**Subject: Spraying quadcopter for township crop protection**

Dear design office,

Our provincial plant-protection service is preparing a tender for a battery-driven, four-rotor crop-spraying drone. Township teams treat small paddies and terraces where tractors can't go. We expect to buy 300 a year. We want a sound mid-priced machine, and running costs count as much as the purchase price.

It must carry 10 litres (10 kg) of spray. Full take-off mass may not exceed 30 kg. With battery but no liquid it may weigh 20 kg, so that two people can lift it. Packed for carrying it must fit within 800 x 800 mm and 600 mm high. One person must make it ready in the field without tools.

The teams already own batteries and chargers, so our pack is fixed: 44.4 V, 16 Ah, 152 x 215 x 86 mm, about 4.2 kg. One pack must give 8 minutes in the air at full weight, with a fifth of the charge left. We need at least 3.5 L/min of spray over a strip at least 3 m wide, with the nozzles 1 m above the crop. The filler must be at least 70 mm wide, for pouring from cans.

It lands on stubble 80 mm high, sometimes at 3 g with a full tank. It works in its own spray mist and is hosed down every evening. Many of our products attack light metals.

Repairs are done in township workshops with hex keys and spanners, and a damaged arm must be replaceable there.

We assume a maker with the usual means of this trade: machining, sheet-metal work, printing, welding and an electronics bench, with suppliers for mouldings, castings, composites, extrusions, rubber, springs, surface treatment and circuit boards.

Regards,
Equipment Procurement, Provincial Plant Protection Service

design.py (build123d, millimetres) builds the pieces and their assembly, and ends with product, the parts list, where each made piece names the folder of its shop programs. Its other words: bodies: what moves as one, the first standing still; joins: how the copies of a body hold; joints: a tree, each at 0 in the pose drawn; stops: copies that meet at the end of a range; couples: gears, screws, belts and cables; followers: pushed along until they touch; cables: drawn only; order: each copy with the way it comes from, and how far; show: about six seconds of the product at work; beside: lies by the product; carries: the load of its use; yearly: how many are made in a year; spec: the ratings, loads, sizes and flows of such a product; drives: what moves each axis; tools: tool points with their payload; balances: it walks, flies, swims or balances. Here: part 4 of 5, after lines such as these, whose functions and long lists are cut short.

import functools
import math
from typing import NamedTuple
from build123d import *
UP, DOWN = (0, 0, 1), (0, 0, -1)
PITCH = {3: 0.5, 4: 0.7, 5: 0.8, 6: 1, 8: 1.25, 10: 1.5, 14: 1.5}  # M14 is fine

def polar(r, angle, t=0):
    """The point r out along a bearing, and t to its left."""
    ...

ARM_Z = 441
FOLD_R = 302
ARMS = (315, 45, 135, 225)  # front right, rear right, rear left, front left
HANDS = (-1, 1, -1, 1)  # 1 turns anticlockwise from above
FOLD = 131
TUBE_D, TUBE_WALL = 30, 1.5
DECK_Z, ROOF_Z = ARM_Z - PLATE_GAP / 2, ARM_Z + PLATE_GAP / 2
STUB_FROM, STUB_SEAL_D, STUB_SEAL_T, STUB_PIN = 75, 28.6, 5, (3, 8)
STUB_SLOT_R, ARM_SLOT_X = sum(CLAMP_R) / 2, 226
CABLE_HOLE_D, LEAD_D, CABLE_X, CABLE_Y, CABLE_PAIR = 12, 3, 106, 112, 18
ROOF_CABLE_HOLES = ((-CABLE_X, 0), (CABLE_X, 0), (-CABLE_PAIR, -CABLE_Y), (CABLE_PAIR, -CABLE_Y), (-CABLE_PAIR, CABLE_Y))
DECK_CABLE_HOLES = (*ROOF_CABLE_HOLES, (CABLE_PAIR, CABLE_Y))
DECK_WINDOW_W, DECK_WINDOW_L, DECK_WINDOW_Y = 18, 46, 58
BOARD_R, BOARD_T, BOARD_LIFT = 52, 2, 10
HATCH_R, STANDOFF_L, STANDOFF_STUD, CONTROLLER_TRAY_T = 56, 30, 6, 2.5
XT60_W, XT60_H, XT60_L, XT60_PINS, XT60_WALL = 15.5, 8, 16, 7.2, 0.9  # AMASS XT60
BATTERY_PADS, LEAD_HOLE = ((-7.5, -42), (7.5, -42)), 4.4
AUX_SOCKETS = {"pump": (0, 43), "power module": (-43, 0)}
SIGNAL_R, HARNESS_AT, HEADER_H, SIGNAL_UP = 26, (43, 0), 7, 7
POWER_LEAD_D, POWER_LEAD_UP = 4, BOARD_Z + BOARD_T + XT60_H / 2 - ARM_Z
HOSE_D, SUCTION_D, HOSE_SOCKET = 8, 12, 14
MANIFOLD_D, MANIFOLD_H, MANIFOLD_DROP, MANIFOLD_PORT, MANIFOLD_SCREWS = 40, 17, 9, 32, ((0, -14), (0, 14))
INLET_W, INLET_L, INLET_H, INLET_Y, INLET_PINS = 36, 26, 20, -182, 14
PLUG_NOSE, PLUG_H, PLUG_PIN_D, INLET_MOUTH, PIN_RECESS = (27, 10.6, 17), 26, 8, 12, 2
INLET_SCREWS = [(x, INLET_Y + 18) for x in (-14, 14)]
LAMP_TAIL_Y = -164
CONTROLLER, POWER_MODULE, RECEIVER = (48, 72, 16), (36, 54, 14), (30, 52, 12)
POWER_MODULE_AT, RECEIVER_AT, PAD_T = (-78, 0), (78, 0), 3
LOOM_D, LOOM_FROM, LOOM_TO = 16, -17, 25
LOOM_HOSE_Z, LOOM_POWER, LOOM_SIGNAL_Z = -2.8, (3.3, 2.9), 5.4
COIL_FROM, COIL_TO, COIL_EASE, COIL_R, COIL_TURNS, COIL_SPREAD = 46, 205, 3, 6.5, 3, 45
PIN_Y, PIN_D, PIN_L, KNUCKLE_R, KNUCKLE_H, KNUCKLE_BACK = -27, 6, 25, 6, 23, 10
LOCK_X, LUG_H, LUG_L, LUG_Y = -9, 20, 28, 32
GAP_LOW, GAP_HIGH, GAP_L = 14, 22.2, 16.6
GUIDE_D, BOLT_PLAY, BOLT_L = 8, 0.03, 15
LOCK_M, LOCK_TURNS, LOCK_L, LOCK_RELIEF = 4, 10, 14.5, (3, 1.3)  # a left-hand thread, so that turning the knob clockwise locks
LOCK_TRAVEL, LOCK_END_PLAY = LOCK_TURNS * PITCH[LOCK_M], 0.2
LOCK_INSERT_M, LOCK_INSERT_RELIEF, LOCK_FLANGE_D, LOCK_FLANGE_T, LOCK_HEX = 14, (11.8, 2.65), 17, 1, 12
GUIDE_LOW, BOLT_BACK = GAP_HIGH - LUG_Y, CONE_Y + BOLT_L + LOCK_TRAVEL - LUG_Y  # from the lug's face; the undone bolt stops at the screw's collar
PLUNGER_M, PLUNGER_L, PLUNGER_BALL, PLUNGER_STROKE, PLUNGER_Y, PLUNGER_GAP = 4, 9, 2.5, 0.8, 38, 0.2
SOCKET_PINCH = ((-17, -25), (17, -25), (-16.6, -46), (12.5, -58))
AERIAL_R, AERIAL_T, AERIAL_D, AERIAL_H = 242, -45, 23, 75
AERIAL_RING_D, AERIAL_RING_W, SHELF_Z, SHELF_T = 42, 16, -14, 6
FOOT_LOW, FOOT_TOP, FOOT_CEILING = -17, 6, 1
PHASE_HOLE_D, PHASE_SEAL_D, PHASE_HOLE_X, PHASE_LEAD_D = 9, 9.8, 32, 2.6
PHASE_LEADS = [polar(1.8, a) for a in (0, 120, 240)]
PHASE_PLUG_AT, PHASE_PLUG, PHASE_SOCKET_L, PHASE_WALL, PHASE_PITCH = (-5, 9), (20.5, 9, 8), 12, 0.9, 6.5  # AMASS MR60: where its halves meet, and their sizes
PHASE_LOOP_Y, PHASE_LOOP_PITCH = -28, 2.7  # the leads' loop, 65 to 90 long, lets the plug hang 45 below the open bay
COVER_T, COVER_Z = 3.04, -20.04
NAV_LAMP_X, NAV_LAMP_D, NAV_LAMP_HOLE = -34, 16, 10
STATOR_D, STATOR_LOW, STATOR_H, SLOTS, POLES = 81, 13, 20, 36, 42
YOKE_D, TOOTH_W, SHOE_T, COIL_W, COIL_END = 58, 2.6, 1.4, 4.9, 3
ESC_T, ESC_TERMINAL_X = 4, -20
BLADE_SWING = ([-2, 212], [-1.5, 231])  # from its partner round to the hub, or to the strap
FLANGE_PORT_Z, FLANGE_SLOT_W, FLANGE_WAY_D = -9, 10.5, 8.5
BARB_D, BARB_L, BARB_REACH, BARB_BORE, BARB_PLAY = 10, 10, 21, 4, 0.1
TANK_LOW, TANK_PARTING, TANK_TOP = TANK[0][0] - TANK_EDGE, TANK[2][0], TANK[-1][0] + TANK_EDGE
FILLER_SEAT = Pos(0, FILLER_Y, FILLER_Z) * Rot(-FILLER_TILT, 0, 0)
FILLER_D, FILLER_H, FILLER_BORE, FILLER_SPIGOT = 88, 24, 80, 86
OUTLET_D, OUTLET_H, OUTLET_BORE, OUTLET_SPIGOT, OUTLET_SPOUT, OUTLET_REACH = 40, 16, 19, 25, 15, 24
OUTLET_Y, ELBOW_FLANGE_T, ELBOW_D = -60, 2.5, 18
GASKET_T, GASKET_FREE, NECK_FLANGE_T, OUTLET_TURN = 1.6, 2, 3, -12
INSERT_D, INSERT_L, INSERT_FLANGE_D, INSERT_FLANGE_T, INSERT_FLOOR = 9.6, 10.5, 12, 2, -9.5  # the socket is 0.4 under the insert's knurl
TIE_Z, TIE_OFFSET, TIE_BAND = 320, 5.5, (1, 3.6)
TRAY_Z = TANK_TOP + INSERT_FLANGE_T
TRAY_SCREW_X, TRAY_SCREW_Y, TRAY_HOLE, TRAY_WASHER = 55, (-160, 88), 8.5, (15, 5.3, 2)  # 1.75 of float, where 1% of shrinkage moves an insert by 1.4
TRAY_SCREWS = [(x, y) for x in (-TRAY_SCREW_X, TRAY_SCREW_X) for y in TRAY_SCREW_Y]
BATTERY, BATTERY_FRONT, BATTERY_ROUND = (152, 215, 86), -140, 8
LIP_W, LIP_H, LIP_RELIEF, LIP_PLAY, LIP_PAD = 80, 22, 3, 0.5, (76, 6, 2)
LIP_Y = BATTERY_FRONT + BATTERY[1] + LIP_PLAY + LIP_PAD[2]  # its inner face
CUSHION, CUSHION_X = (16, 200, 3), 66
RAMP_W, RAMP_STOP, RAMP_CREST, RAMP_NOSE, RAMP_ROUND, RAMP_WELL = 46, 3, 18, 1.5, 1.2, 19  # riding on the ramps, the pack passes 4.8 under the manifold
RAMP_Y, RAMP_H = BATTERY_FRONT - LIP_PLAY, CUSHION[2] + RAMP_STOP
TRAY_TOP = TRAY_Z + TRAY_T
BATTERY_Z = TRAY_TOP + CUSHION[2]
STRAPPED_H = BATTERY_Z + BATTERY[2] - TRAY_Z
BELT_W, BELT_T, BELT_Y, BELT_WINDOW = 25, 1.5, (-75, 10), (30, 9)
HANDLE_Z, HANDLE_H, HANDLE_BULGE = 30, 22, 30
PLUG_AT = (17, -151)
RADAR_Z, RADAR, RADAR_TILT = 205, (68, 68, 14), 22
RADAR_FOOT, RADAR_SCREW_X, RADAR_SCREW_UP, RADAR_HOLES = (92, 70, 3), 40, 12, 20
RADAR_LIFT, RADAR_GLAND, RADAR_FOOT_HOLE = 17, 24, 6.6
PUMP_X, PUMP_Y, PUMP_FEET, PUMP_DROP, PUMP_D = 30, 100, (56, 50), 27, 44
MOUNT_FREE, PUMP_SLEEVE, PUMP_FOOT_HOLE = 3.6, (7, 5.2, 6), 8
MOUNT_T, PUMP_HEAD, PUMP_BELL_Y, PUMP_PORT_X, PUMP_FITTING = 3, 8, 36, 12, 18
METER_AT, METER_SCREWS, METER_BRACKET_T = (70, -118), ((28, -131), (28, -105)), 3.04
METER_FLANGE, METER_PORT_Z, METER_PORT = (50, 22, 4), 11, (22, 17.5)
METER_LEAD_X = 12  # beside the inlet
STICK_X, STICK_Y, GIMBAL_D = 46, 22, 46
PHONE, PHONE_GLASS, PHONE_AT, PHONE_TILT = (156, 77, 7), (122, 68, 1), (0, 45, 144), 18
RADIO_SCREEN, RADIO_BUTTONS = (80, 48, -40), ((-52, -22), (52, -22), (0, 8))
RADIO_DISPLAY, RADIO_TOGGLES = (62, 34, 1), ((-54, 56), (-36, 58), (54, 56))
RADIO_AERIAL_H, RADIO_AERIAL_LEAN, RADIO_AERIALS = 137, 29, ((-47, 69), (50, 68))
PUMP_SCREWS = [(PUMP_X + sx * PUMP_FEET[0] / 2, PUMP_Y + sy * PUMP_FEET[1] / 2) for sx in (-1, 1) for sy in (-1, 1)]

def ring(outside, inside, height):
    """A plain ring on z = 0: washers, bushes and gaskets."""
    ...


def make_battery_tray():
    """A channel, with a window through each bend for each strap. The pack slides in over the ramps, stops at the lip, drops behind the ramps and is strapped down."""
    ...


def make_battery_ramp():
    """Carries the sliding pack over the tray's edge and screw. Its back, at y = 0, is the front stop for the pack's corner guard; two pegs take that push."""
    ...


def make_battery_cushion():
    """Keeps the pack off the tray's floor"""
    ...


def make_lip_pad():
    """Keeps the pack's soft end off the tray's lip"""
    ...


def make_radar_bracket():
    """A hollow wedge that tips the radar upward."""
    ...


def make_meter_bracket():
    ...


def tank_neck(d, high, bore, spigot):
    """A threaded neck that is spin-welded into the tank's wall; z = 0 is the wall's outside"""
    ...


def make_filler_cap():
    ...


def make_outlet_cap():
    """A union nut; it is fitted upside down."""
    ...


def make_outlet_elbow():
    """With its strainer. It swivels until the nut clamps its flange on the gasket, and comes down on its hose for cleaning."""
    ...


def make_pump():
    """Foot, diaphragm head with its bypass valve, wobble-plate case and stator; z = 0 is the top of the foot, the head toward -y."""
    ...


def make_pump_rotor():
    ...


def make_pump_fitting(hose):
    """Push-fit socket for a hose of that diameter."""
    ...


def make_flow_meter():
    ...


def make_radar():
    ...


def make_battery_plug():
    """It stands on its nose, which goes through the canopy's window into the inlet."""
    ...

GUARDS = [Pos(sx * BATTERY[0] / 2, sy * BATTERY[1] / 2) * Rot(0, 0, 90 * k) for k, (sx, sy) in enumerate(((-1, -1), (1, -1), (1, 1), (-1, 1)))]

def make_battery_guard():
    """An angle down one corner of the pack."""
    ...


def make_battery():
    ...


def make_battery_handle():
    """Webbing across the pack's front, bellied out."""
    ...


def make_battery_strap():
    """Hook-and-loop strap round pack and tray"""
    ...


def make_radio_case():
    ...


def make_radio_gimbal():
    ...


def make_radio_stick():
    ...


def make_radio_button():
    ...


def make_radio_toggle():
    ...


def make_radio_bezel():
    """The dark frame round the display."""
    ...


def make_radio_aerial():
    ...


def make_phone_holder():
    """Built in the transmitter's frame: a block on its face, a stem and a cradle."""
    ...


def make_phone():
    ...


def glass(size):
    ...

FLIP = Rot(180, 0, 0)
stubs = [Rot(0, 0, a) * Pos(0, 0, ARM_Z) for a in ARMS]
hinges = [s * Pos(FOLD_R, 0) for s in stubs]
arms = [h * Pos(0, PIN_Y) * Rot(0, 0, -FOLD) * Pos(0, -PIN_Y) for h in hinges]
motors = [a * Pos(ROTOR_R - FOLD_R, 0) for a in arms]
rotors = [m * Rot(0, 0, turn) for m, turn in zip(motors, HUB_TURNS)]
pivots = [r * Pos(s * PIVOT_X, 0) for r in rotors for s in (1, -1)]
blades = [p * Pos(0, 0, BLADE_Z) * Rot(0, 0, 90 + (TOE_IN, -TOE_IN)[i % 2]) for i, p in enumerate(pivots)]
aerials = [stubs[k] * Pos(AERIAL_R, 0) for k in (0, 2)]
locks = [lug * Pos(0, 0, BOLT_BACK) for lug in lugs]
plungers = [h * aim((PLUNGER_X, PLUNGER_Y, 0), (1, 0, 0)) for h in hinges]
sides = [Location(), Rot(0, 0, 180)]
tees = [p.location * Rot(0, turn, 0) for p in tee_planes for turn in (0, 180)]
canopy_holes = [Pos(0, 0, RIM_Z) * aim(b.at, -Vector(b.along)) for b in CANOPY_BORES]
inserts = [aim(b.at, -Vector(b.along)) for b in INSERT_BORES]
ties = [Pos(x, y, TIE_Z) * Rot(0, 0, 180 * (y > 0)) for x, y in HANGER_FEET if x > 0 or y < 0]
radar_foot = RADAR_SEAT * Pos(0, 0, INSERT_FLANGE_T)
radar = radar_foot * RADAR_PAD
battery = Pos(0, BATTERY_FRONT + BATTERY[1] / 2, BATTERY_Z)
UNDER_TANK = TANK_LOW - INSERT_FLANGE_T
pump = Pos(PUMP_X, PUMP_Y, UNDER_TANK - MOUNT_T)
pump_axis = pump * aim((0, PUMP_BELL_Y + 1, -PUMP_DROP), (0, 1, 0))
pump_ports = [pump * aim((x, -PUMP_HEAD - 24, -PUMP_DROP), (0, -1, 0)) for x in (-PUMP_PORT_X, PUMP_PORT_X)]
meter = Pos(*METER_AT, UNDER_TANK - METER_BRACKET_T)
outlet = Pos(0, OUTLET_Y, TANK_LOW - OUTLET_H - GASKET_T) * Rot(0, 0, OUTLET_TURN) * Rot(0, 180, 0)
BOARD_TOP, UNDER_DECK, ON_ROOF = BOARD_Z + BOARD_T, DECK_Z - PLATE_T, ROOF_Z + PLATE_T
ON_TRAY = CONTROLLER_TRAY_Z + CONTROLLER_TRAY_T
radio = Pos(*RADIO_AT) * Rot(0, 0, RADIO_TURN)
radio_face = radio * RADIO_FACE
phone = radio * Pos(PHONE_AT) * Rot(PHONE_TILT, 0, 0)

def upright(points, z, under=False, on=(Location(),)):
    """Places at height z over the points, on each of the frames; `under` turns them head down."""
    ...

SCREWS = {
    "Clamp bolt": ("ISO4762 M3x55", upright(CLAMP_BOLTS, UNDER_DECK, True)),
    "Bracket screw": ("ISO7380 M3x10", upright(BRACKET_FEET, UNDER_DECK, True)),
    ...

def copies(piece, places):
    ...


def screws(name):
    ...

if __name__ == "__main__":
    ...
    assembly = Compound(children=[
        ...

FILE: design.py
        FILLER_SEAT * tank_neck(FILLER_D, FILLER_H, FILLER_BORE, FILLER_SPIGOT),  # Filler neck-1
        Pos(0, OUTLET_Y, TANK_LOW) * FLIP * tank_neck(OUTLET_D, OUTLET_H, OUTLET_BORE, OUTLET_SPIGOT),  # Outlet neck-1
        FILLER_SEAT * Pos(0, 0, FILLER_H + GASKET_T) * make_filler_cap(),  # Filler cap-1
        FILLER_SEAT * Pos(0, 0, FILLER_H) * ring(FILLER_D - 1, FILLER_BORE, GASKET_FREE),  # Filler gasket-1
        outlet * Pos(0, 0, ELBOW_FLANGE_T) * make_outlet_cap(),  # Outlet cap-1
        outlet * make_outlet_elbow(),  # Outlet elbow-1
        Pos(0, OUTLET_Y, TANK_LOW - OUTLET_H - GASKET_FREE) * ring(OUTLET_D - 1, OUTLET_BORE, GASKET_FREE),  # Outlet gasket-1
        Pos(0, 0, TRAY_Z) * make_battery_tray(),  # Battery tray-1
        *screws("Tray screw"),  # Tray screw
        *copies(ring(*TRAY_WASHER), upright(TRAY_SCREWS, TRAY_TOP)),  # Tray washer
        *copies(make_battery_ramp(), upright([(x, RAMP_Y) for x in (-TRAY_SCREW_X, TRAY_SCREW_X)], TRAY_TOP)),  # Battery ramp
        *copies(make_battery_cushion(), upright([(x, 0) for x in (-CUSHION_X, CUSHION_X)], -CUSHION[2], on=[battery])),  # Battery cushion
        Plane((0, LIP_Y, TRAY_Z + LIP_H - LIP_PAD[1] / 2), x_dir=(1, 0, 0), z_dir=(0, -1, 0)).location * make_lip_pad(),  # Lip pad-1
        battery * make_battery(),  # Battery-1
        *copies(make_battery_guard(), [battery * corner for corner in GUARDS]),  # Battery guard
        Pos(0, BATTERY_FRONT, BATTERY_Z + HANDLE_Z) * make_battery_handle(),  # Battery handle-1

        Pos(*PLUG_AT, TANK_TOP) * make_battery_plug(),  # Battery plug-1
        *copies(make_battery_strap(), upright([(0, y) for y in BELT_Y], TRAY_Z + STRAPPED_H / 2)),  # Battery strap
        radar_foot * make_radar_bracket(),  # Radar bracket-1
        radar * make_radar(),  # Radar-1
        *screws("Radar screw"),  # Radar screw
        *screws("Radar bracket screw"),  # Radar bracket screw
        pump * make_pump(),  # Pump-1
        pump_axis * make_pump_rotor(),  # Pump rotor-1
        pump_ports[0] * make_pump_fitting(SUCTION_D),  # Suction fitting-1
        pump_ports[1] * make_pump_fitting(HOSE_D),  # Pump fitting-1
        *copies(ring(INSERT_FLANGE_D, PUMP_SLEEVE[0], MOUNT_FREE), upright(PUMP_SCREWS, UNDER_TANK, True)),  # Pump mount
        *copies(ring(*PUMP_SLEEVE), upright(PUMP_SCREWS, UNDER_TANK, True)),  # Pump sleeve
        *screws("Pump screw"),  # Pump screw
        Pos(0, 0, UNDER_TANK - METER_BRACKET_T) * make_meter_bracket(),  # Meter bracket-1
        *screws("Meter bracket screw"),  # Meter bracket screw
        meter * make_flow_meter(),  # Flow meter-1
        *screws("Meter screw"),  # Meter screw
        radio * make_radio_case(),  # Transmitter-1
        radio_face * Pos(0, RADIO_SCREEN[2], -1) * glass(RADIO_DISPLAY),  # Transmitter screen-1
        radio_face * Pos(0, RADIO_SCREEN[2], -1) * make_radio_bezel(),  # Transmitter bezel-1
        *copies(make_radio_toggle(), upright(RADIO_TOGGLES, 0, on=[radio_face])),  # Transmitter toggle
        *copies(make_radio_gimbal(), upright([(x, STICK_Y) for x in (-STICK_X, STICK_X)], 0, on=[radio_face])),  # Transmitter gimbal
        *copies(make_radio_stick(), upright([(x, STICK_Y) for x in (-STICK_X, STICK_X)], 5, on=[radio_face])),  # Transmitter stick
        *copies(make_radio_button(), upright(RADIO_BUTTONS, 0, on=[radio_face])),  # Transmitter button
        *copies(make_radio_aerial(), [radio_face * Pos(x, y) for x, y in RADIO_AERIALS]),  # Transmitter aerial
        radio * make_phone_holder(),  # Phone holder-1
        phone * make_phone(),  # Phone-1
        phone * Pos(0, 0, PHONE[2]) * glass(PHONE_GLASS),  # Phone screen-1
    ])


# ================================================================ Product
X, Y, Z = (1, 0, 0), (0, 1, 0), UP
FOUR = range(4)


def point(frame, p=(0, 0, 0)):
    return [round(v, 3) for v in (frame * Pos(p)).position]


def way(frame, d):
    return [round(b - a, 5) for a, b in zip(frame.position, (frame * Pos(Vector(d).normalized())).position)]


def some(name, k, each=1):
    """The names of the k-th set of `each` copies."""
    return [f"{name}-{k * each + i + 1}" for i in range(each)]


def one(name, k=0):
    return f"{name}-{k + 1}"


def blade(i):
    return one("Blade CW" if HANDS[i // 2] < 0 else "Blade CCW", i // 4 * 2 + i % 2)


def lamp(k):
    return ("Green lamp-1", "Red lamp-1", "Red lamp-2", "Green lamp-2")[k]


def made(folder, material, finish, **more):
    return {"folder": folder, "material": material, "finish": finish, **more}


def bought(name, finish, material, grams, **more):
    return {"bought": name, "finish": finish, "material": material, "grams": grams, **more}


def thread(d, start, end, male=False, pitch=None):
    return {"male": male, "d": d, "pitch": pitch or PITCH[d], "from": list(start), "to": list(end)}


def put(names, come_from=UP, travel=40, **more):
    return {"put": [names] if isinstance(names, str) else names, "from": list(come_from), "travel": travel, **more}


def fit(name, *numbers):
    """Steps that drive the screws of that name, each along its own axis: all of them, or those with the numbers given."""
    steps = {}
    for i, place in enumerate(SCREWS[name][1]):
        if not numbers or i in numbers:
            steps.setdefault(tuple(way(place, Z)), []).append(one(name, i))
    return [put(names, d, float(SCREWS[name][0].split("x")[1]) + 4) for d, names in steps.items()]


def of_arm(name, k):
    each = len(SCREWS[name][1]) // 4
    return fit(name, *range(k * each, k * each + each))


def group(name, first, *steps):
    return {"group": name, "steps": [{"put": [first]}, *steps]}


ALU, BLACK, BLUE, RED = "aluminium 6061-T6", "#1c1c1e anodised aluminium", "#2b4596 anodised aluminium", "#cf2b3e anodised aluminium"
HARD_ALU = "aluminium 7075-T6"
LAMINATE, CARBON = "phenolic laminate", "#1e1e20 plastic"
NYLON = "PA6-GF30"
STATOR = "wound stator 8120, 36 slots, 100 rpm/V, 44.4 V 60 A"
NOZZLE = "flat-fan spray nozzle 110-025 with 8 mm plug-in inlet and FKM O-ring, screen, FKM anti-drip valve and indexing swivel cap"
PUMP = "brushless motor 44.4 V 40 W with driver and diaphragm pump head, 5 L/min, FKM valves, built-in bypass set to 3.5 bar"
PACK = "lithium polymer battery 44.4 V 16 Ah 25C with fuse, protection, thermistor and handle"
INLET = "polarised anti-spark connector with 8 mm pins, 110 A, 300 A peak, panel half"
RADIO_NAME = "2.4 GHz transmitter with its own cell, aerials and phone holder"
PLUNGER = "spring ball plunger M4 x 9 with thread lock, ball 2.5, stroke 0.8, 9 to 14 N"
OUTLET = "tank outlet 40 x 4: union nut and swivel elbow with strainer, 12 mm push-fit"
NECK_PITCH = 4

pieces = {
    "Lower plate": made("lower_plate", HARD_ALU, BLACK),
    "Upper plate": made("upper_plate", HARD_ALU, BLACK),
    "Root clamp": made("root_clamp", ALU, BLACK),
    "Canopy bracket": made("canopy_bracket", ALU, "aluminium"),
    "Canopy": made("canopy", "ABS", "#14619a paint"),
    "Fin": made("fin", "PA12", "#14619a paint"),
    "Canopy seal": made("canopy_seal", "foam", "black foam"),
    "Hose seal": made("hose_seal", "rubber EPDM", "black rubber"),
    "Arm collar": made("arm_collar", "rubber EPDM", "black rubber"),
    "Distribution board": made("distribution_board", "FR4", "black plastic"),
    "Damping pad": made("damping_pad", "foam", "grey foam"),
    "Arm stub": made("arm_stub", ALU, BLACK),
    "Outer arm": made("outer_arm", ALU, BLACK),
    "Leg socket": made("leg_socket", ALU, BLACK),
    "Leg hoop": made("leg_hoop", ALU, RED),
    "Crossbar": made("crossbar", ALU, RED),
    "Tee half": made("tee_half", NYLON, "black plastic"),
    "Skid sleeve": made("skid_sleeve", "rubber EPDM", "black rubber"),
    "Aerial clamp": made("aerial_clamp", "PA12", "#ece9df plastic"),
    "Inner hinge": made("inner_hinge", HARD_ALU, BLACK),
    "Outer hinge": made("outer_hinge", HARD_ALU, BLACK),
    "Lock screw": made("lock_screw", "stainless steel 303", "stainless steel", threads=[thread(LOCK_M, (0, 0, -LOCK_RELIEF[1]), (0, 0, -LOCK_L), True)]),
    "Lock knob": made("lock_knob", HARD_ALU, BLACK),
    "Lock insert": made("lock_insert", "phosphor bronze", "bronze", threads=[thread(LOCK_INSERT_M, (0, 0, -LOCK_INSERT_RELIEF[1]), (0, 0, GUIDE_LOW), True)]),
    "Lock bolt": made("lock_bolt", "stainless steel 420", "stainless steel", threads=[thread(LOCK_M, (0, 0, BOLT_L), (0, 0, 0))]),
    "Motor foot": made("motor_foot", ALU, BLUE),
    "Foot cover": made("foot_cover", ALU, BLUE),
    "Stator carrier": made("stator_carrier", ALU, BLACK),
    "Bearing spacer": made("bearing_spacer", ALU, BLACK),
    "Shaft spacer": made("shaft_spacer", "stainless steel 303", "stainless steel"),
    "Rotor ring": made("rotor_ring", "mild steel S235", "#e4e5e6 paint"),
    "Bell cap": made("bell_cap", ALU, BLUE),
    "Rotor shaft": made("rotor_shaft", "stainless steel 303", "stainless steel"),
    "Propeller hub": made("propeller_hub", HARD_ALU, BLACK),
    "Blade strap": made("blade_strap", HARD_ALU, BLACK),
    "Blade CW": made("blade_cw", NYLON, "#4a4a4b plastic"),
    "Blade CCW": made("blade_ccw", NYLON, "#4a4a4b plastic"),
    "Blade bush": made("blade_bush", "stainless steel 303", "stainless steel"),
    "Thrust washer": made("thrust_washer", "acetal (POM)", "black plastic"),
    "Nozzle flange": made("nozzle_flange", ALU, BLACK),
    "Drop tube": made("drop_tube", ALU, BLACK),
    "Tank": made("tank", "HDPE", "#e6e6de plastic"),
    "Tank hanger": made("tank_hanger", HARD_ALU, BLACK),
    "Battery tray": made("battery_tray", "aluminium 5052-H32", "#d6cfb4 paint"),
    "Battery ramp": made("battery_ramp", "PA12", "#dcd7c2 plastic"),
    "Radar bracket": made("radar_bracket", "PA12", "#dcd7c2 plastic"),
    "Meter bracket": made("meter_bracket", ALU, BLACK),
    "Battery cushion": made("battery_cushion", "rubber EPDM", "grey rubber"),
    "Lip pad": made("lip_pad", "rubber EPDM", "grey rubber"),
    "Controller tray": made("controller_tray", LAMINATE, CARBON),
    **{name: {"bought": kind, "finish": "stainless steel"} for name, (kind, _) in SCREWS.items()},
    "Clamp nut": {"bought": "ISO10511 M3"},
    "Hinge nut": {"bought": "ISO7040 M5", "finish": "blackened steel"},
    "Lamp nut": {"bought": "ISO10511 M3"},
    "Blade nut": {"bought": "ISO7040 M5", "finish": "blackened steel"},
    "Wave washer": bought("wave spring washer 19 x 12.4 x 0.3, free height 1.7, 38 N at 0.7", "stainless steel", "stainless steel 304", 0.35, flexible=True),
    "Preload spring": bought("wave spring washer for a 24 mm bearing seat, 23.6 x 19.6 x 0.3, three waves, free height 2.3, 33 N at 1.5", "stainless steel", "stainless spring steel 301", 0.3, flexible=True),
    "Lock plunger": bought(PLUNGER, "stainless steel", "stainless steel 303", 0.5, threads=[thread(PLUNGER_M, (0, 0, 0), (0, 0, -PLUNGER_L), True)]),
    "Key ball": {"bought": "BALL 2", "finish": "stainless steel"},
    "Plunger ball": bought(PLUNGER, "stainless steel", "stainless steel 420", 0.06),
    "Stub pin": {"bought": "ISO2338 3x8", "finish": "stainless steel"},
    "Pivot bush": bought("flanged dry bronze bush 6 x 8 x 7, flange 12 x 1", "bronze", "phosphor bronze", 1.9),
    "Hinge spring": bought("disc spring DIN 2093 12 x 6.2 x 0.6, four nested, free height 2.75, 2.1 kN at 2.5", "blackened steel", "stainless spring steel 301", 1.6),
    "Bearing outer ring": {"bought": "BEARING 6901"},  # sealed; balls and seals are left out
    "Bearing inner ring": {"bought": "BEARING 6901"},
    "End washer": bought("ISO 7093 washer M5, A2", "stainless steel", "stainless steel 304", 1.5),
    "Tray washer": bought("DIN 7349 heavy washer M5, 15 x 2, A2", "stainless steel", "stainless steel 304", 2.4),
    "Hanger washer": bought("mudguard washer 5.3 x 20 x 1.5, A2", "stainless steel", "stainless steel 304", 3.5),
    "Hanger sleeve": bought("spacer sleeve 7 x 5.2 x 25", "stainless steel", "stainless steel 304", 3.4),
    "Tank mount": bought("rubber washer 20 x 7 x 3.6", "black rubber", "rubber EPDM", 1.2),
    "Hinge pin": bought("ISO 7379 shoulder screw 6 x 25 M5, hardened stainless", "blackened steel", "stainless steel 420", 9, threads=[thread(5, (0, 0, -PIN_L), (0, 0, -PIN_L - 9.5), True)]),
    "Hinge bush": bought("bell-mouthed nylon cable bush 22 x 20.4", "black plastic", "PA6", 0.8),
    "Wire bush": bought("nylon cable bush 18.5 x 17.2", "black plastic", "PA6", 0.8),
    "Phase seal": bought("slit sealing insert 9 x 5 for three leads", "black rubber", "rubber EPDM", 0.3),
    "Stub seal": bought("slit sealing insert 27 x 5 for three leads", "black rubber", "rubber EPDM", 3),
    "Board spacer": bought("hexagon spacer M3 x 10", "aluminium", ALU, 0.5, threads=[thread(3, (0, 0, 0), (0, 0, BOARD_LIFT))]),
    "Standoff": bought("hexagon spacer M3 x 30 with stud", "aluminium", ALU, 2.1, threads=[thread(3, (0, 0, STANDOFF_L), (0, 0, STANDOFF_L - 8)), thread(3, (0, 0, 0), (0, 0, -STANDOFF_STUD), True)]),
    "Plate grommet": bought("slit sealing grommet 12 for a 3 mm lead", "black rubber", "rubber EPDM", 0.6),
    "Slot grommet": bought("oval flanged nylon bush 34 x 12", "black plastic", "PA6", 0.4),
    "Cable tie": bought("cable tie 3.6 x 100", "black plastic", "PA6", 0.3, flexible=True),
    "Tank insert": bought("blind knurled heat-set insert M5, flanged, 10 x 12.5, for a 9.6 hole", "stainless steel", "stainless steel 316", 7, threads=[thread(5, (0, 0, INSERT_FLANGE_T), (0, 0, INSERT_FLOOR))]),
    "Stator core": bought(STATOR, "#3d5a45 paint", "electrical steel M270-35A", 290),
    "Stator winding": bought(STATOR, "copper", "copper", 125),
    "Magnet ring": bought("motor rotor magnet set, 42 arcs N45SH in a cage", "nickel", "steel", 52),
    "Speed controller": bought("potted speed controller module 44.4 V 80 A, 120 A peak, IP67, with moulded-in leads and an MR60 motor socket", "#1d4a2c plastic", "FR4", 65),
    "Phase plug": bought("MR60 three-pole plug 60 A with 3.5 mm contacts, greased", "#e8b020 plastic", "PA6", 5),
    "Green lamp": bought("LED lamp 5 V 0.5 W, green", "#7fe3a6 plastic", "PC", 2),
    "Red lamp": bought("LED lamp 5 V 0.5 W, red", "#f08a92 plastic", "PC", 2),
    "Status lamp": bought("LED status lamp 5 V 1 W", "#1773c8 plastic", "PC", 10),
    "Motor socket": bought("XT60PW-F board socket 60 A", "#e8b020 plastic", "PA6", 4),
    "Motor plug": bought("XT60 plug 60 A", "#e8b020 plastic", "PA6", 4),
    "Flight controller": bought("flight controller 5 V 3 W with gyroscopes, accelerometers and barometer", "#2a2b2e paint", ALU, 90),
    "Power module": bought("power module 60 V to 5 V 3 A, fused", "black plastic", "ABS", 40),
    "Receiver": bought("2.4 GHz receiver 5 V 1 W", "black plastic", "ABS", 20),
    "Power inlet": bought(INLET, "black plastic", "PA6", 18, threads=[thread(3, (x, y - INLET_Y, 0), (x, y - INLET_Y, -9)) for x, y in INLET_SCREWS]),
    "Inlet pin": bought(INLET, "gold", "brass C360", 4),
    "Window seal": bought("moulded sponge-rubber seal 36 x 20 for the battery plug's window", "black foam", "foam", 0.3),
    "Inlet cap": bought("rubber cap for the anti-spark inlet", "black rubber", "rubber EPDM", 8),
    "Aerial": bought("helical satellite aerial with receiver 5 V 0.5 W", "black plastic", "ASA", 30, threads=[thread(4, (0, 0, 0), (0, 0, 12))]),
    "Radar": bought("24 GHz obstacle radar 5 V 2 W", "#252527 plastic", "ASA", 90, threads=[thread(3, (x, 0, 0), (x, 0, 9)) for x in (-RADAR_HOLES, RADAR_HOLES)]),
    "Battery": bought(PACK, "#4f9a90 plastic", "PVC", 4160),
    "Battery guard": bought(PACK, "#c3c2bb plastic", "PC", 15),
    "Battery handle": bought(PACK, "#8b8984 fabric", "fabric", 15),
    "Battery plug": bought(INLET.replace("panel", "cable"), "#262a7c plastic", "PA6", 25),
    "Battery strap": bought("hook-and-loop strap 25 x 550", "#b9b9b2 fabric", "fabric", 15),
    "Filler neck": bought("spin-weld tank neck 88 x 4", "#e6e6de plastic", "HDPE", 32, threads=[thread(FILLER_D, (0, 0, NECK_FLANGE_T), (0, 0, FILLER_H), True, NECK_PITCH)]),
    "Outlet neck": bought("spin-weld tank neck 40 x 4", "#e6e6de plastic", "HDPE", 17, threads=[thread(OUTLET_D, (0, 0, NECK_FLANGE_T), (0, 0, OUTLET_H), True, NECK_PITCH)]),
    "Filler cap": bought("vented tank cap 88 x 4", "#e6e6de plastic", "PP", 40, threads=[thread(FILLER_D, (0, 0, 0), (0, 0, 4 - FILLER_H), pitch=NECK_PITCH)]),
    "Filler gasket": bought("cap gasket 87 x 80 x 2", "black rubber", "rubber FKM", 4),
    "Outlet cap": bought(OUTLET, "black plastic", "PP", 12, threads=[thread(OUTLET_D, (0, 0, -ELBOW_FLANGE_T), (0, 0, 2 - OUTLET_H - ELBOW_FLANGE_T), pitch=NECK_PITCH)]),
    "Outlet elbow": bought(OUTLET, "black plastic", "PP", 12),
    "Outlet gasket": bought("cap gasket 39 x 19 x 2", "black rubber", "rubber FKM", 2),
    "Pump": bought(PUMP, "black plastic", NYLON, 330),
    "Pump rotor": bought(PUMP, "#2384c0 paint", "steel", 45),
    "Suction fitting": bought(PUMP, "#2b9ad6 plastic", "acetal (POM)", 5),
    "Pump fitting": bought(PUMP, "#2b9ad6 plastic", "acetal (POM)", 6),
    "Canopy washer": bought("sealing washer M4, 9 x 1.2", "black rubber", "rubber EPDM", 0.1),
    "Pump mount": bought("rubber washer 12 x 7 x 3.6", "black rubber", "rubber EPDM", 0.4),
    "Pump sleeve": bought("spacer sleeve 7 x 5.2 x 6", "stainless steel", "stainless steel 304", 0.8),
    "Flow meter": bought("turbine flow meter 5 V, 0.5 to 8 L/min, push-fit ports", "#a8272b plastic", "PP", 45),
    "Hose manifold": bought("five-way push-fit manifold 8 mm", "black plastic", "acetal (POM)", 35, threads=[thread(3, (x, y, 0), (x, y, -9)) for x, y in MANIFOLD_SCREWS]),
    "Hose barb": bought("elbow hose barb for 8 mm hose, with clamp nut, 10 bar", "black plastic", "PP", 2),
    "Drop liner": bought("polyethylene tube 8 x 6, 10 bar, cut to 112", "white plastic", "HDPE", 2.3),
    "Nozzle body": bought(NOZZLE, "black plastic", NYLON, 36),
    "Nozzle cap": bought(NOZZLE, "#0f9a58 plastic", "acetal (POM)", 9),
    "Nozzle tip": bought(NOZZLE, "#0f9a58 plastic", "acetal (POM)", 2),
    "Transmitter": bought(RADIO_NAME, "#535a63 plastic", "ABS", 620),
    "Transmitter screen": bought(RADIO_NAME, "#66665f plastic", "acrylic", 10),
    "Transmitter bezel": bought(RADIO_NAME, "black plastic", "acrylic", 2),
    "Transmitter toggle": bought(RADIO_NAME, "stainless steel", "brass C360", 2),
    "Transmitter gimbal": bought(RADIO_NAME, "black plastic", "ABS", 25),
    "Transmitter stick": bought(RADIO_NAME, "aluminium", ALU, 3),
    "Transmitter button": bought(RADIO_NAME, "aluminium", ALU, 2),
    "Transmitter aerial": bought(RADIO_NAME, "black plastic", "ABS", 12),
    "Phone holder": bought(RADIO_NAME, "black plastic", "ABS", 45),
    "Phone": bought("mobile phone", "white plastic", "glass", 160, prop=True),
    "Phone screen": bought("mobile phone", "#33373b plastic", "glass", 20, prop=True),
}
pieces["Inner hinge"]["threads"] = [thread(LOCK_INSERT_M, (LOCK_X, LUG_Y, 0), (LOCK_X, GAP_HIGH, 0))]

UNFOLDED = {f"fold {k + 1}": FOLD for k in FOUR}
TRANSMITTER = ["Transmitter-1", "Transmitter screen-1", "Transmitter bezel-1", *some("Transmitter toggle", 0, len(RADIO_TOGGLES)), *some("Transmitter gimbal", 0, 2), *some("Transmitter stick", 0, 2), *some("Transmitter button", 0, len(RADIO_BUTTONS)), *some("Transmitter aerial", 0, 2), "Phone holder-1"]
GROMMETS = len(DECK_CABLE_HOLES) + len(ROOF_CABLE_HOLES)
bodies = {"frame": []}
joints, stops, drives, couples, followers = [], [], [], [], []
joins = [
    ["Fin-1", "Canopy-1", "glue"], ["Canopy seal-1", "Lower plate-1", "glue"], ["Battery plug-1", "Tank-1", "rests"], ["Phone-1", "Phone holder-1", "rests"],
    ["Filler neck-1", "Tank-1", "weld"], ["Outlet neck-1", "Tank-1", "weld"],  # spin-welded
    *([pin, "Power inlet-1", "press"] for pin in some("Inlet pin", 0, 2)),
    ["Window seal-1", "Power inlet-1", "glue"], *(["Inlet cap-1", pin, "press"] for pin in some("Inlet pin", 0, 2)),
    *([one("Damping pad", i), other, "glue"] for i, pair in enumerate((("Flight controller-1", "Controller tray-1"), ("Power module-1", "Upper plate-1"), ("Receiver-1", "Upper plate-1"))) for other in pair),
    *([one("Plate grommet", i), ("Lower plate-1", "Upper plate-1")[i >= len(DECK_CABLE_HOLES)], "glue"] for i in range(GROMMETS)),
    *([one("Cable tie", i), one("Tank hanger", k), "tie"] for i, k in enumerate((0, 1, 3))),
    *([one("Root clamp", i), one("Arm stub", i % 8 // 2), "clamp"] for i in range(16)),
    *([one("Tee half", i), tube, "clamp"] for i in range(8) for tube in (one("Leg hoop", i // 2 % 2), one("Crossbar", i // 4))),
    *([one("Tank insert", i), "Tank-1", "press"] for i in range(len(inserts))),  # melted in
    *([one("Aerial clamp", i), one("Arm stub", 2 * i), "clamp"] for i in range(2)),
    *([part, "Battery-1", "glue"] for part in ("Battery handle-1", *some("Battery guard", 0, 4))),
    *([strip, "Battery tray-1", "glue"] for strip in (*some("Battery cushion", 0, 2), *some("Battery ramp", 0, 2), "Lip pad-1")),
    *([strap, held, "tie"] for strap in some("Battery strap", 0, 2) for held in ("Battery-1", "Battery tray-1")),  # closed by hook and loop
]
for k in FOUR:
    n = k + 1
    bodies[f"arm {n}"] = [
        *(one(name, k) for name in ("Outer hinge", "Outer arm", "Motor foot", "Wire bush", "Phase seal", "Foot tube screw", "Stator carrier", "Bearing spacer", "Preload spring", "Stator core", "Stator winding", "Foot cover", "Speed controller", "Phase plug", "Nozzle flange", "Hose barb", "Drop liner", "Drop tube", "Nozzle body", "Nozzle cap", "Nozzle tip")),
        *(c for name in ("Foot pinch screw", "Carrier screw", "Cover screw", "Flange screw") for c in some(name, k, 4)),
        *some("Bearing outer ring", k, 2), *some("Pivot bush", k, 2), *some("Hinge tube screw", k + 4, 2), one("Hinge pinch screw", k + 4), one("Hinge bush", k + 4), one("Slot grommet", k + 4), lamp(k),
    ]
    bodies[f"lock {n}"] = [one("Lock screw", k), one("Lock knob", k)]
    bodies[f"bolt {n}"] = [one("Lock bolt", k), one("Key ball", k)]
    bodies[f"detent {n}"] = [one("Plunger ball", k)]
    bodies[f"rotor {n}"] = [
        *(one(name, k) for name in ("Magnet ring", "Rotor ring", "Bell cap", "Rotor shaft", "Shaft spacer", "End washer", "End screw", "Propeller hub", "Blade strap")),
        *(c for name, each in (("Bearing inner ring", 2), ("Hub screw", 4), ("Blade bush", 2), ("Thrust washer", 4), ("Wave washer", 2), ("Blade bolt", 2), ("Blade nut", 2)) for c in some(name, k, each)),
    ]
    joints += [
        {"name": f"fold {n}", "type": "hinge", "on": "frame", "moves": f"arm {n}", "at": point(hinges[k], (0, PIN_Y, 0)), "axis": Z, "range": [0, FOLD], "holds_by": [one("Pivot bush", 2 * k), one("Inner hinge", k)]},
        {"name": f"lock {n}", "type": "hinge", "on": "frame", "moves": f"lock {n}", "at": point(locks[k]), "axis": way(locks[k], DOWN), "range": [0, 360 * LOCK_TURNS], "after": {f"fold {n}": FOLD}},
        {"name": f"bolt {n}", "type": "slide", "on": "frame", "moves": f"bolt {n}", "at": point(locks[k], (0, 0, -BOLT_L / 4)), "axis": way(locks[k], DOWN), "range": [0, LOCK_TRAVEL], "after": {f"fold {n}": FOLD}},
        {"name": f"detent {n}", "type": "slide", "on": "frame", "moves": f"detent {n}", "at": point(plungers[k]), "axis": way(plungers[k], DOWN), "range": [0, PLUNGER_STROKE]},
        {"name": f"rotor {n}", "type": "hinge", "on": f"arm {n}", "moves": f"rotor {n}", "at": point(rotors[k], (0, 0, STATOR_LOW + STATOR_H / 2)), "axis": [0, 0, HANDS[k]], "after": UNFOLDED},
    ]
    stops += [
        {"joint": f"fold {n}", "at": 0, "between": [one("Outer hinge", k), one("Inner hinge", k)]},
        {"joint": f"fold {n}", "at": FOLD, "between": [one("Outer hinge", k), one("Inner hinge", k)]},
        {"joint": f"bolt {n}", "at": 0, "between": [one("Lock bolt", k), one("Lock screw", k)]},
        {"joint": f"bolt {n}", "at": LOCK_TRAVEL, "between": [one("Lock bolt", k), one("Outer hinge", k)]},
    ]
    couples.append({"follows": f"bolt {n}", "drive": f"lock {n}", "ratio": PITCH[LOCK_M] / 360, "between": [one("Lock bolt", k), one("Lock screw", k)], "left": True})
    followers.append({"joint": f"detent {n}", "between": [one("Plunger ball", k), one("Lock knob", k)], "toward": -1})
    # 100 rpm/V gives 0.095 N m/A: 2.9 N m at 30 A and 5.2 N m at 55 A. Hover takes 2.4 N m at 2700 rpm for 69 N; 5.1 N m at 3900 rpm needs 43 V and gives 146 N.
    drives.append({"joint": f"rotor {n}", "by": [one("Stator core", k), one("Magnet ring", k)], "rated": 2.9, "peak": 5.2, "speed": 3900 * 6, "brake": False})
    for i, side in ((2 * k, "a"), (2 * k + 1, "b")):
        bodies[f"blade {n}{side}"] = [blade(i)]
        joints.append({"name": f"blade {n}{side}", "type": "hinge", "on": f"rotor {n}", "moves": f"blade {n}{side}", "at": point(blades[i]), "axis": [0, 0, 1 if i % 2 else -1], "range": BLADE_SWING[(i + (HANDS[k] < 0)) % 2], "after": UNFOLDED, "holds_by": [one("Thrust washer", 2 * i), blade(i)]})
    joins += [
        *([one(a, k), one(b, k), how] for a, b, how in (
            ("Arm collar", "Arm stub", "press"), ("Leg socket", "Arm stub", "clamp"), ("Leg socket", "Tank hanger", "clamp"), ("Inner hinge", "Arm stub", "clamp"), ("Outer hinge", "Outer arm", "clamp"), ("Motor foot", "Outer arm", "clamp"),
            ("Stator core", "Stator carrier", "glue"), ("Magnet ring", "Rotor ring", "glue"), ("Rotor ring", "Bell cap", "glue"), ("Rotor shaft", "Bell cap", "glue"), ("Speed controller", "Foot cover", "glue"),
            ("Drop tube", "Nozzle flange", "glue"), ("Drop tube", "Nozzle body", "glue"), ("Wire bush", "Motor foot", "glue"), ("Phase seal", "Motor foot", "press"), ("Stub seal", "Arm stub", "press"), ("Hinge bush", "Inner hinge", "clamp"),
            ("Slot grommet", "Arm stub", "glue"), ("Lock screw", "Lock knob", "press"), ("Hose barb", "Drop liner", "press"), ("Drop liner", "Nozzle body", "press"))),
        *([bush, one("Outer hinge", k), "press"] for bush in some("Pivot bush", k, 2)),
        [one("Bearing outer ring", 2 * k + 1), one("Stator carrier", k), "glue"],  # retaining compound
        [one("Hinge bush", k + 4), one("Outer hinge", k), "glue"], [one("Slot grommet", k + 4), one("Outer arm", k), "glue"],
        [one("Stub pin", k), one("Root clamp", 2 * k), "press"], [one("Hose seal", k), "Lower plate-1", "glue"],
        [one("Leg socket", k), one("Leg hoop", k // 2), "clamp"], [one("Skid sleeve", k), one("Leg hoop", k // 2), "press"],
        [one("Motor plug", k), one("Motor socket", k), "press"], [one("Phase plug", k), one("Speed controller", k), "press"],  # held by their sprung contacts, and pulled by hand
        [one("Motor socket", k), "Distribution board-1", "solder"], [lamp(k), one("Foot cover", k), "glue"],
    ]
bodies["pump rotor"] = ["Pump rotor-1"]
joints.append({"name": "pump", "type": "hinge", "on": "frame", "moves": "pump rotor", "at": point(pump_axis), "axis": Y})
drives.append({"joint": "pump", "by": ["Pump-1", "Pump rotor-1"], "rated": 0.1, "peak": 0.2, "speed": 3000 * 6, "brake": False})


def cable(d, finish, *runs):
    """Each run is a body, a frame, and then points in that frame, each with the cable's direction there."""
    return {"d": d, "finish": finish, "through": [[body, point(frame, p[:3]), way(frame, p[3])] for body, frame, *points in runs for p in points]}


def on_frame(d, finish, *points):
    return cable(d, finish, ("frame", Location(), *points))


def socketed(mouth, out, entering=False):
    """A hose's two points in a push-fit socket that opens toward `out`."""
    floor = tuple(Vector(mouth) - Vector(out) * HOSE_SOCKET)
    return [(*p, tuple(-Vector(out))) for p in (mouth, floor)] if entering else [(*p, out) for p in (floor, mouth)]


def across_fold(k, y, z):
    """Through the guard, round the hinge pin."""
    return ("frame", hinges[k], (LOOM_FROM, y, z, X), (0, y, z, X)), (f"arm {k + 1}", arms[k], (0, y, z, X), (LOOM_TO, y, z, X))


def coiled(k, side):
    """A lead's turns round the hose in the outer arm, from the top or from one side of it"""
    lead, quarters = (COIL_TO - COIL_FROM) / COIL_TURNS, 4 * COIL_TURNS
    places = [COIL_FROM - COIL_EASE, *(COIL_FROM + lead * i / 4 for i in range(1, quarters)), COIL_TO + COIL_EASE]
    turns = [(x, 90 * (i + 1) - side * COIL_SPREAD, 1 if 0 < i < quarters else 0.4) for i, x in enumerate(places)]
    return (f"arm {k + 1}", arms[k], *((x, *polar(COIL_R, a), (lead, *polar(0, a, math.tau * COIL_R * twist))) for x, a, twist in turns))


def phase_loop(lane, hole):
    """From the stator down through the seal, round the bay and into the plug; lane 0 is the outermost"""
    x, y, z = PHASE_HOLE_X + hole[0], hole[1], FOOT_LOW + ESC_T + PHASE_PLUG[2] / 2
    plug_x, out_x, low = PHASE_PLUG_AT[0] + (lane - 1) * PHASE_PITCH, PHASE_HOLE_X - lane * PHASE_LOOP_PITCH, PHASE_LOOP_Y + lane * PHASE_LOOP_PITCH
    r = (out_x - plug_x) / 2
    return (x, y, STATOR_LOW - COIL_END - 1, DOWN), (x, y, FOOT_CEILING, DOWN), (out_x, min(low + r, y - 10), z, NY), (out_x - r, low, z, NX), (plug_x, low + r, z, Y), (plug_x, PHASE_PLUG_AT[1] - PHASE_PLUG[1], z, Y)


NX, NY = (-1, 0, 0), (0, -1, 0)
HOSE, LEAD, LIVE, SIGNAL = "clear", "black rubber", "#cf2b2b plastic", "#8a8c90 plastic"
POLES_AT = ((1, LIVE), (-1, LEAD))
PORT_Z, HEADER_Z, MANIFOLD_Z, INLET_Z = ON_TRAY + PAD_T + CONTROLLER[2] / 2, BOARD_TOP + HEADER_H, UNDER_DECK - MANIFOLD_DROP, ROOF_Z - INLET_H / 2
FC_END = CONTROLLER[1] / 2 - 2
TIED = [point(tie, (0, TIE_OFFSET, 0)) for tie in ties]

# Rail 44.4 V: battery, 16 Ah, 78 A in hover and 220 A peak -> 8 AWG leads -> polarised anti-spark plug -> power inlet in the nose -> distribution board.
#   Rotors 1 to 4: board J2 to J5 (XT60) -> 12 AWG pair in the arm -> 80 A controller in the foot -> MR60 plug -> three phase leads; 20 A in hover, 55 A peak.
#   Pump: board J6 (XT30, 5 A fuse, speed signal beside it) -> driver inside the pump; 1 A.   Power module: board J7 (XT30, 5 A fuse).
# Rail 5 V, 3 A: power module -> flight controller -> receiver, two satellite aerials, radar, flow meter and status lamp, each on a lead of its own.
#   Throttle: flight controller -> board J12 -> J8 to J11 -> signal lead in the arm -> controller, which also feeds the lamp under its foot.
#   There are no brakes or encoders: each controller reads its rotor from the windings. The pilot disarms by radio.
# Liquid: tank -> strainer -> 12 mm hose -> pump -> flow meter -> manifold -> 8 mm hose in each arm -> elbow -> liner in the drop tube -> nozzle. It wets no aluminium.
#   The four tips give 2.3 L/min at 1 bar and 4 L/min at 3 bar; 110-02 tips go down to 1.8. Each nozzle's valve shuts when the pump stops.
#   With tips blocked, the pump's bypass returns the flow to its inlet at 3.5 bar; hoses and fittings are rated for 10.
cables = [
    *(on_frame(7, colour, (-BATTERY[0] / 2, -112, z, NX), (-104 - out, -140, z, NY), (-76, -168, z, X), (-22 + 6 * out, -160, z, (1, 0.1, 0)), (PLUG_AT[0] - s * INLET_PINS / 2, PLUG_AT[1], TANK_TOP + PLUG_H, DOWN)) for (s, colour), z, out in zip(POLES_AT[::-1], (363, 374), (0, 2))),
    *(on_frame(7, colour, (x, INLET_Y + INLET_L, INLET_Z, Y), (x, y - 24, INLET_Z, Y), (x, y, BOARD_TOP, DOWN)) for (_, colour), (x, y) in zip(POLES_AT, BATTERY_PADS)),
    on_frame(3, LIVE, (*AUX_SOCKETS["power module"], HEADER_Z, UP), (-35, -18, 454, NY), (-28, -46, 452, (0.6, -0.8, 0)), (-15, -60, 466, UP), (-40, -62, 486, NX), (POWER_MODULE_AT[0], -45, 477, Y), (POWER_MODULE_AT[0], 2 - POWER_MODULE[1] / 2, 475, Y)),
    *(on_frame(3, LEAD, (at[0], size[1] / 2 - 2, ON_ROOF + PAD_T + size[2] / 2, Y), (at[0], 50, PORT_Z, Y), ((at[0] + x) / 2, 76, PORT_Z, (-x, 0, 0)), (x, 50, PORT_Z, NY), (x, FC_END, PORT_Z, NY)) for at, size, x in ((POWER_MODULE_AT, POWER_MODULE, -15), (RECEIVER_AT, RECEIVER, 15))),
    on_frame(4, SIGNAL, (5, FC_END, PORT_Z, Y), (5, 44, PORT_Z, Y), (5, DECK_WINDOW_Y, ROOF_Z, DOWN), (16, 42, 449, (0.6, -0.8, 0)), (34, 12, 449, (0.6, -0.8, 0)), (*HARNESS_AT, HEADER_Z, DOWN)),
    on_frame(LEAD_D, LEAD, (*AUX_SOCKETS["pump"], HEADER_Z, UP), (-3, 60, 450, Y), (10, 94, 446, (0.3, 1, 0)), (CABLE_PAIR, CABLE_Y, 424, DOWN), (CABLE_PAIR, CABLE_Y, 412, DOWN), (44, 116, 392, X), (104, 112, 368, (0.7, 0, -0.7)), (*TIED[1], DOWN), (152, 124, 256, DOWN), (130, 126, 185, (-0.5, 0, -0.85)), (80, 118, 128, (-1, 0, -0.3)), (PUMP_X + PUMP_D / 2, 112, UNDER_TANK - MOUNT_T - PUMP_DROP, NX)),
    on_frame(LEAD_D, LEAD, (0, LAMP_TAIL_Y + 6, UNDER_DECK - 5, Y), (-12, -128, 405, (-0.4, 1, 0)), (-CABLE_PAIR, -CABLE_Y, UNDER_DECK - 2, UP), (-CABLE_PAIR, -CABLE_Y, ON_ROOF + 1, UP), (-10, -88, PORT_Z + 5, Y), (-5, -FC_END, PORT_Z, Y)),
    cable(LEAD_D, LEAD, ("frame", radar, (0, -RADAR[1] / 2 - RADAR_GLAND, RADAR[2] / 2, NY)), ("frame", Location(), (-32, -218, 132, NX), (-118, -196, 178, (-0.55, 0.3, 0.8)), (-152, -120, 262, UP), (*TIED[2], UP), (-114, -45, 390, (0.1, 1, 0.2)), (-CABLE_X, 0, UNDER_DECK - 2, UP), (-CABLE_X, 0, ON_ROOF + 1, UP), (-102, -22, 490, NY), (-56, -70, 492, X), (-15, -48, PORT_Z, Y), (-15, -FC_END, PORT_Z, Y))),
    cable(LEAD_D, LEAD, ("frame", meter, (METER_LEAD_X, METER_FLANGE[1] / 2, -6, Y)), ("frame", Location(), (104, -96, 152, (1, -0.3, 0.4)), (152, -120, 256, UP), (*TIED[0], UP), (114, -48, 390, (-0.1, 1, 0.2)), (CABLE_X, 0, UNDER_DECK - 2, UP), (CABLE_X, 0, ON_ROOF + 1, UP), (102, -24, 488, NY), (56, -70, 490, NX), (15, -48, PORT_Z, Y), (15, -FC_END, PORT_Z, Y))),
    *(cable(LEAD_D, LEAD, ("frame", aerial, (0, AERIAL_T + 8, SHELF_Z, DOWN), (0, AERIAL_T + 8, SHELF_Z - 12, DOWN), (-24, AERIAL_T, -42, NX)), ("frame", side, (84, -160, 403, (-1, 0.3, 0)), (38, -132, 404, (-0.7, 0.7, 0)), (CABLE_PAIR, -CABLE_Y, UNDER_DECK - 2, UP), (CABLE_PAIR, -CABLE_Y, ON_ROOF + 1, UP), (10, -88, PORT_Z + 5, Y), (5, -FC_END, PORT_Z, Y))) for aerial, side in zip(aerials, sides)),
    cable(SUCTION_D, HOSE, ("frame", outlet, *socketed((0, OUTLET_REACH, OUTLET_SPOUT), Y)), ("frame", pump_ports[0], *socketed((0, 0, PUMP_FITTING), Z, True))),
    cable(HOSE_D, HOSE, ("frame", pump_ports[1], *socketed((0, 0, PUMP_FITTING), Z)), ("frame", meter, *socketed((0, METER_PORT[0], -METER_PORT_Z), Y, True))),
    cable(HOSE_D, HOSE, ("frame", meter, *socketed((METER_PORT[1], 0, -METER_PORT_Z), X)), ("frame", Location(), (143, -112, 190, (0.35, 0.1, 1)), (154, -100, 265, UP), (128, -50, 360, (-0.35, 0.45, 0.8)), (80, -4, 405, (-1, 0.2, 0.15)), *socketed((MANIFOLD_PORT, 0, MANIFOLD_Z), X, True))),
]

for k in FOUR:
    body, terminal = f"arm {k + 1}", ESC_TERMINAL_X - 2
    cables += [
        cable(LOOM_D, "black plastic", *across_fold(k, 0, 0)),  # polyethylene spiral guard, 16 x 14
        *(
            cable(
                POWER_LEAD_D, colour, ("frame", stubs[k], *((r, s * XT60_PINS / 2, POWER_LEAD_UP, X) for r in (BOARD_R + XT60_L / 2, STUB_FROM + STUB_SEAL_T)), (116, s * 4.5, 2, X), (150, s * 4.5, 2, X)),
                *across_fold(k, s * LOOM_POWER[0], LOOM_POWER[1]), coiled(k, s), (body, motors[k], (-112, s * 4.5, 2, X), (-66, s * 2.4, -8, X), (terminal, s * 2.4, -9, X)),
            )
            for s, colour in POLES_AT
        ),
        cable(
            LEAD_D, SIGNAL, ("frame", stubs[k], (SIGNAL_R, 0, HEADER_Z - ARM_Z, UP), (SIGNAL_R + 14, 0, SIGNAL_UP, X), (150, 0, SIGNAL_UP, X)),
            *across_fold(k, 0, LOOM_SIGNAL_Z), coiled(k, 0), (body, motors[k], (-112, 0, SIGNAL_UP, X), (-66, 0, -4, X), (terminal, 0, -5, X)),
        ),
        cable(
            HOSE_D, HOSE, ("frame", stubs[k], *socketed((MANIFOLD_PORT, 0, MANIFOLD_Z - ARM_Z), X), (80, 0, MANIFOLD_Z - ARM_Z, X), (138, 0, -6, X), (150, 0, -6, X)), *across_fold(k, 0, LOOM_HOSE_Z),
            (body, arms[k], (COIL_FROM + 15, 0, 0, X), (COIL_TO - 10, 0, 0, X), (ARM_SLOT_X, 0, -TUBE_D / 2, (1, 0, -0.7))),
            (body, motors[k], (-76, 0, COVER_Z - 18, X), (-BARB_REACH, 0, COVER_Z + FLANGE_PORT_Z, X)),
        ),
        *(cable(PHASE_LEAD_D, colour, (body, motors[k], *phase_loop(lane, PHASE_LEADS[-lane]))) for lane, colour in enumerate(("blue plastic", "yellow plastic", "orange plastic"))),
        *(cable(1.2, colour, (body, motors[k], (-26, 11 * s, FOOT_LOW + ESC_T, UP), (NAV_LAMP_X, 2 * s, FOOT_LOW + ESC_T, DOWN), (NAV_LAMP_X, 2 * s, FOOT_LOW, DOWN))) for s, colour in POLES_AT),
    ]

CROSS_SCREWS = [k * len(SOCKET_PINCH) + 2 for k in FOUR]
order = [
    {"put": ["Lower plate-1"]},
    put(some("Canopy bracket", 0, 4)), *fit("Bracket screw"),
    put(["Hose manifold-1", "Status lamp-1"], DOWN), *fit("Manifold screw"), *fit("Lamp bolt"), put(some("Lamp nut", 0, 2), UP, 12), put(some("Plate grommet", 0, len(DECK_CABLE_HOLES))),
    put(some("Board spacer", 0, 4)), *fit("Spacer screw"),
    # The bolts stand on the fixture, and clamps and upper plate slide down them.
    put(some("Hose seal", 0, 4)), *fit("Clamp bolt"),
    *(step for k in FOUR for step in (group(f"saddle {k + 1}", one("Root clamp", 2 * k), put(one("Stub pin", k), UP, 12)), put(f"@saddle {k + 1}", UP, 60), put(one("Root clamp", 2 * k + 1), UP, 60))),
    *(step for k in FOUR for step in (group(f"stub {k + 1}", one("Arm stub", k), put(one("Slot grommet", k), DOWN)), put(f"@stub {k + 1}"))),
    put(some("Root clamp", 1, 8), UP, 40),
    group("deck", "Upper plate-1", put(["Power inlet-1", *some("Inlet pin", 0, 2)], DOWN), *fit("Inlet screw"), put("Window seal-1", NY, 10), put([one("Plate grommet", i) for i in range(len(DECK_CABLE_HOLES), GROMMETS)])), put("@deck"),
    put(some("Clamp nut", 0, 16), UP, 12), put("Canopy seal-1", DOWN),
    group("board", "Distribution board-1", put(some("Motor socket", 0, 4))), put("@board", UP, 60), put(some("Standoff", 0, 4), UP, 50),
]
for k in FOUR:
    out = way(stubs[k], X)
    order += [put(one("Arm collar", k), out, 140), put(one("Leg socket", k), out, 130), *of_arm("Socket pin screw", k)]
    if k % 2 == 0:
        order += [put(one("Aerial clamp", k // 2), out, 70), *fit("Aerial clamp screw", k // 2), put(one("Aerial", k // 2)), *fit("Aerial screw", k // 2)]
    order += [put(one("Inner hinge", k), out, 50), *fit("Hinge tube screw", 2 * k, 2 * k + 1), *fit("Hinge pinch screw", k)]
    order += [
        group(f"bolt {k + 1}", one("Lock bolt", k), put(one("Lock screw", k), way(locks[k], Z), 20), put(one("Key ball", k), way(locks[k], X), 5)),
        group(f"guide {k + 1}", one("Lock insert", k), put(f"@bolt {k + 1}", way(locks[k], DOWN), 30)),
        put(f"@guide {k + 1}", way(locks[k], Z), 30), put(one("Lock knob", k), way(locks[k], Z), 20),  # pressed on with a packing in the gap, under the bolt
        put([one("Lock plunger", k), one("Plunger ball", k)], way(stubs[k], NX), 9),
    ]
order += [
    group(
        "tank", "Tank-1", put(some("Tank insert", 0, 4)), put([one("Tank insert", i) for i in range(4, 10)], DOWN), put(some("Tank insert", 5, 2), way(radar_foot, Z)),
        put("Outlet neck-1", DOWN), put("Outlet gasket-1", DOWN), put(["Outlet cap-1", "Outlet elbow-1"], DOWN), *(put(f"Filler {part}-1", way(FILLER_SEAT, Z)) for part in ("neck", "gasket", "cap")),
        put(some("Pump mount", 0, 4), DOWN), put(some("Pump sleeve", 0, 4), DOWN), put(["Pump-1", "Pump rotor-1", "Suction fitting-1", "Pump fitting-1"], DOWN), *fit("Pump screw"),
        put("Meter bracket-1", DOWN), *fit("Meter bracket screw"), put("Flow meter-1", DOWN), *fit("Meter screw"),
        group("radar", "Radar bracket-1", put("Radar-1", way(radar, Z)), *fit("Radar screw")), put("@radar", way(radar_foot, Z)), *fit("Radar bracket screw"),
        put("Battery tray-1"), put(some("Tray washer", 0, 4)), *fit("Tray screw"), put(some("Battery ramp", 0, 2)), put(some("Battery cushion", 0, 2)), put("Lip pad-1", NY, 10),
        put(some("Hanger washer", 0, 4)),
    ),
    # Each hanger goes into its socket alone, and its cross screw keeps it there; then the tank is bolted on wherever its ears fall.
    put(some("Tank hanger", 0, 4), DOWN), *fit("Socket screw", *CROSS_SCREWS), put("@tank", DOWN, 60),
    put(some("Hanger sleeve", 0, 4), DOWN), put(some("Tank mount", 0, 4), DOWN), put(some("Hanger washer", 1, 4), DOWN), *fit("Hanger screw"),
    *(step for i in range(2) for step in (group(f"hoop {i + 1}", one("Leg hoop", i), {"put": some("Skid sleeve", i, 2), "along": one("Leg hoop", i)}), put(f"@hoop {i + 1}", DOWN, 50))),
    *fit("Socket screw", *(i for i in range(4 * len(SOCKET_PINCH)) if i not in CROSS_SCREWS)), {"put": some("Cable tie", 0, len(ties)), "in_place": "tied"},
    put("Crossbar-1", NY), put("Crossbar-2", Y),
    *(put(one("Tee half", i), way(tees[i], Z), 20) for i in range(8)), *fit("Tee screw"),
]
for k in FOUR:
    n, out = k + 1, way(arms[k], X)
    bearing = [[one("Bearing outer ring", i), one("Bearing inner ring", i)] for i in (2 * k, 2 * k + 1)]
    order += [
        group(
            f"arm {n}", one("Motor foot", k), put(one("Phase seal", k), UP, 10),
            group(f"stator {n}", one("Stator carrier", k), put(bearing[1], DOWN), put([one("Bearing spacer", k), one("Shaft spacer", k)], DOWN), put(one("Preload spring", k), DOWN), put(bearing[0], DOWN), put([one("Stator core", k), one("Stator winding", k)])),
            put(f"@stator {n}"), *of_arm("Carrier screw", k),
            group(f"bell {n}", one("Bell cap", k), put(one("Rotor shaft", k), UP, 50), put(one("Rotor ring", k), DOWN), put(one("Magnet ring", k), DOWN)),
            put(f"@bell {n}", UP, 50), put(one("End washer", k), DOWN), *of_arm("End screw", k),
            # The motor's plug, on its loop, is pushed into the controller while the cover is held beside the foot.
            group(
                f"cover {n}", one("Foot cover", k), put(lamp(k), DOWN), put(one("Speed controller", k)), put(one("Phase plug", k), way(arms[k], NY), 10),
                group(f"liner {n}", one("Hose barb", k), put(one("Drop liner", k), DOWN, 15)),
                group(f"lance {n}", one("Nozzle flange", k), put(one("Drop tube", k), DOWN, 20), put(f"@liner {n}", UP, 130)),
                put(f"@lance {n}", DOWN), *of_arm("Flange screw", k),
            ),
            put(f"@cover {n}", DOWN), *of_arm("Cover screw", k), put([one(name, k) for name in ("Nozzle body", "Nozzle cap", "Nozzle tip")], DOWN),
            put(one("Wire bush", k), way(arms[k], NX), 65), put(one("Outer arm", k), way(arms[k], NX), 50), put(one("Slot grommet", k + 4), DOWN, 10), *of_arm("Foot tube screw", k), *of_arm("Foot pinch screw", k),
            put(one("Outer hinge", k), way(arms[k], NX), 50), put(one("Hinge bush", k + 4), way(arms[k], NX), 20), *fit("Hinge tube screw", 2 * k + 8, 2 * k + 9), *fit("Hinge pinch screw", k + 4),
            put(one("Pivot bush", 2 * k), UP, 15), put(one("Pivot bush", 2 * k + 1), DOWN, 15),
        ),
        put(f"@arm {n}", way(arms[k], Y), 40), put(one("Hinge spring", k)), put(one("Hinge pin", k)), put(one("Hinge nut", k), DOWN, 15),
    ]
order += [
    # Each arm's leads are wound into their coil and drawn through foot, tubes and hinge, plug first; the guard, wrapped round them and the hose and bonded in its bush on the bench, follows them into the folded hinge.
    *(step for k in FOUR for step in ({"put": [one("Motor plug", k)], "path": [[*polar(10, ARMS[k]), 0], [0, 0, -POWER_LEAD_UP], [*polar(FOLD_R, ARMS[k]), 0]]}, put(one("Hinge bush", k), way(stubs[k], X), 20), *fit("Bush screw", k), put(one("Stub seal", k), way(stubs[k], NX), 8))),
    put("Controller tray-1"), *fit("Standoff screw"),
    put(some("Damping pad", 0, 3)), put(["Flight controller-1", "Power module-1", "Receiver-1"]),
    group("canopy", "Canopy-1", put("Fin-1")), put("@canopy", UP, 110), *(put(one("Canopy washer", i), way(hole, Z), 10) for i, hole in enumerate(canopy_holes)), *fit("Canopy screw"), put("Inlet cap-1", NY, 25),
    put(some("Propeller hub", 0, 4)), *fit("Hub screw"), put(some("Blade bush", 0, 8)), put(some("Wave washer", 0, 8)), put([one("Thrust washer", 2 * i) for i in range(8)]),
    *(put(blade(i)) for k in FOUR for i in (2 * k, 2 * k + 1)[:: -HANDS[k]]),
    put([one("Thrust washer", 2 * i + 1) for i in range(8)]), put(some("Blade strap", 0, 4)),
    *(put(one("Blade nut", i), way(pivots[i], (NX, X)[i % 2 == 0]), 25) for i in range(8)), *fit("Blade bolt"),
    {"put": ["Battery-1", "Battery handle-1", *some("Battery guard", 0, 4)], "path": [[0, 0, RAMP_STOP + 0.1], [0, -290, 0]]}, {"put": some("Battery strap", 0, 2), "in_place": "tied"}, put("Battery plug-1", NY),
    put(TRANSMITTER, NX, 100), put(["Phone-1", "Phone screen-1"], way(phone, Z), 20),
]
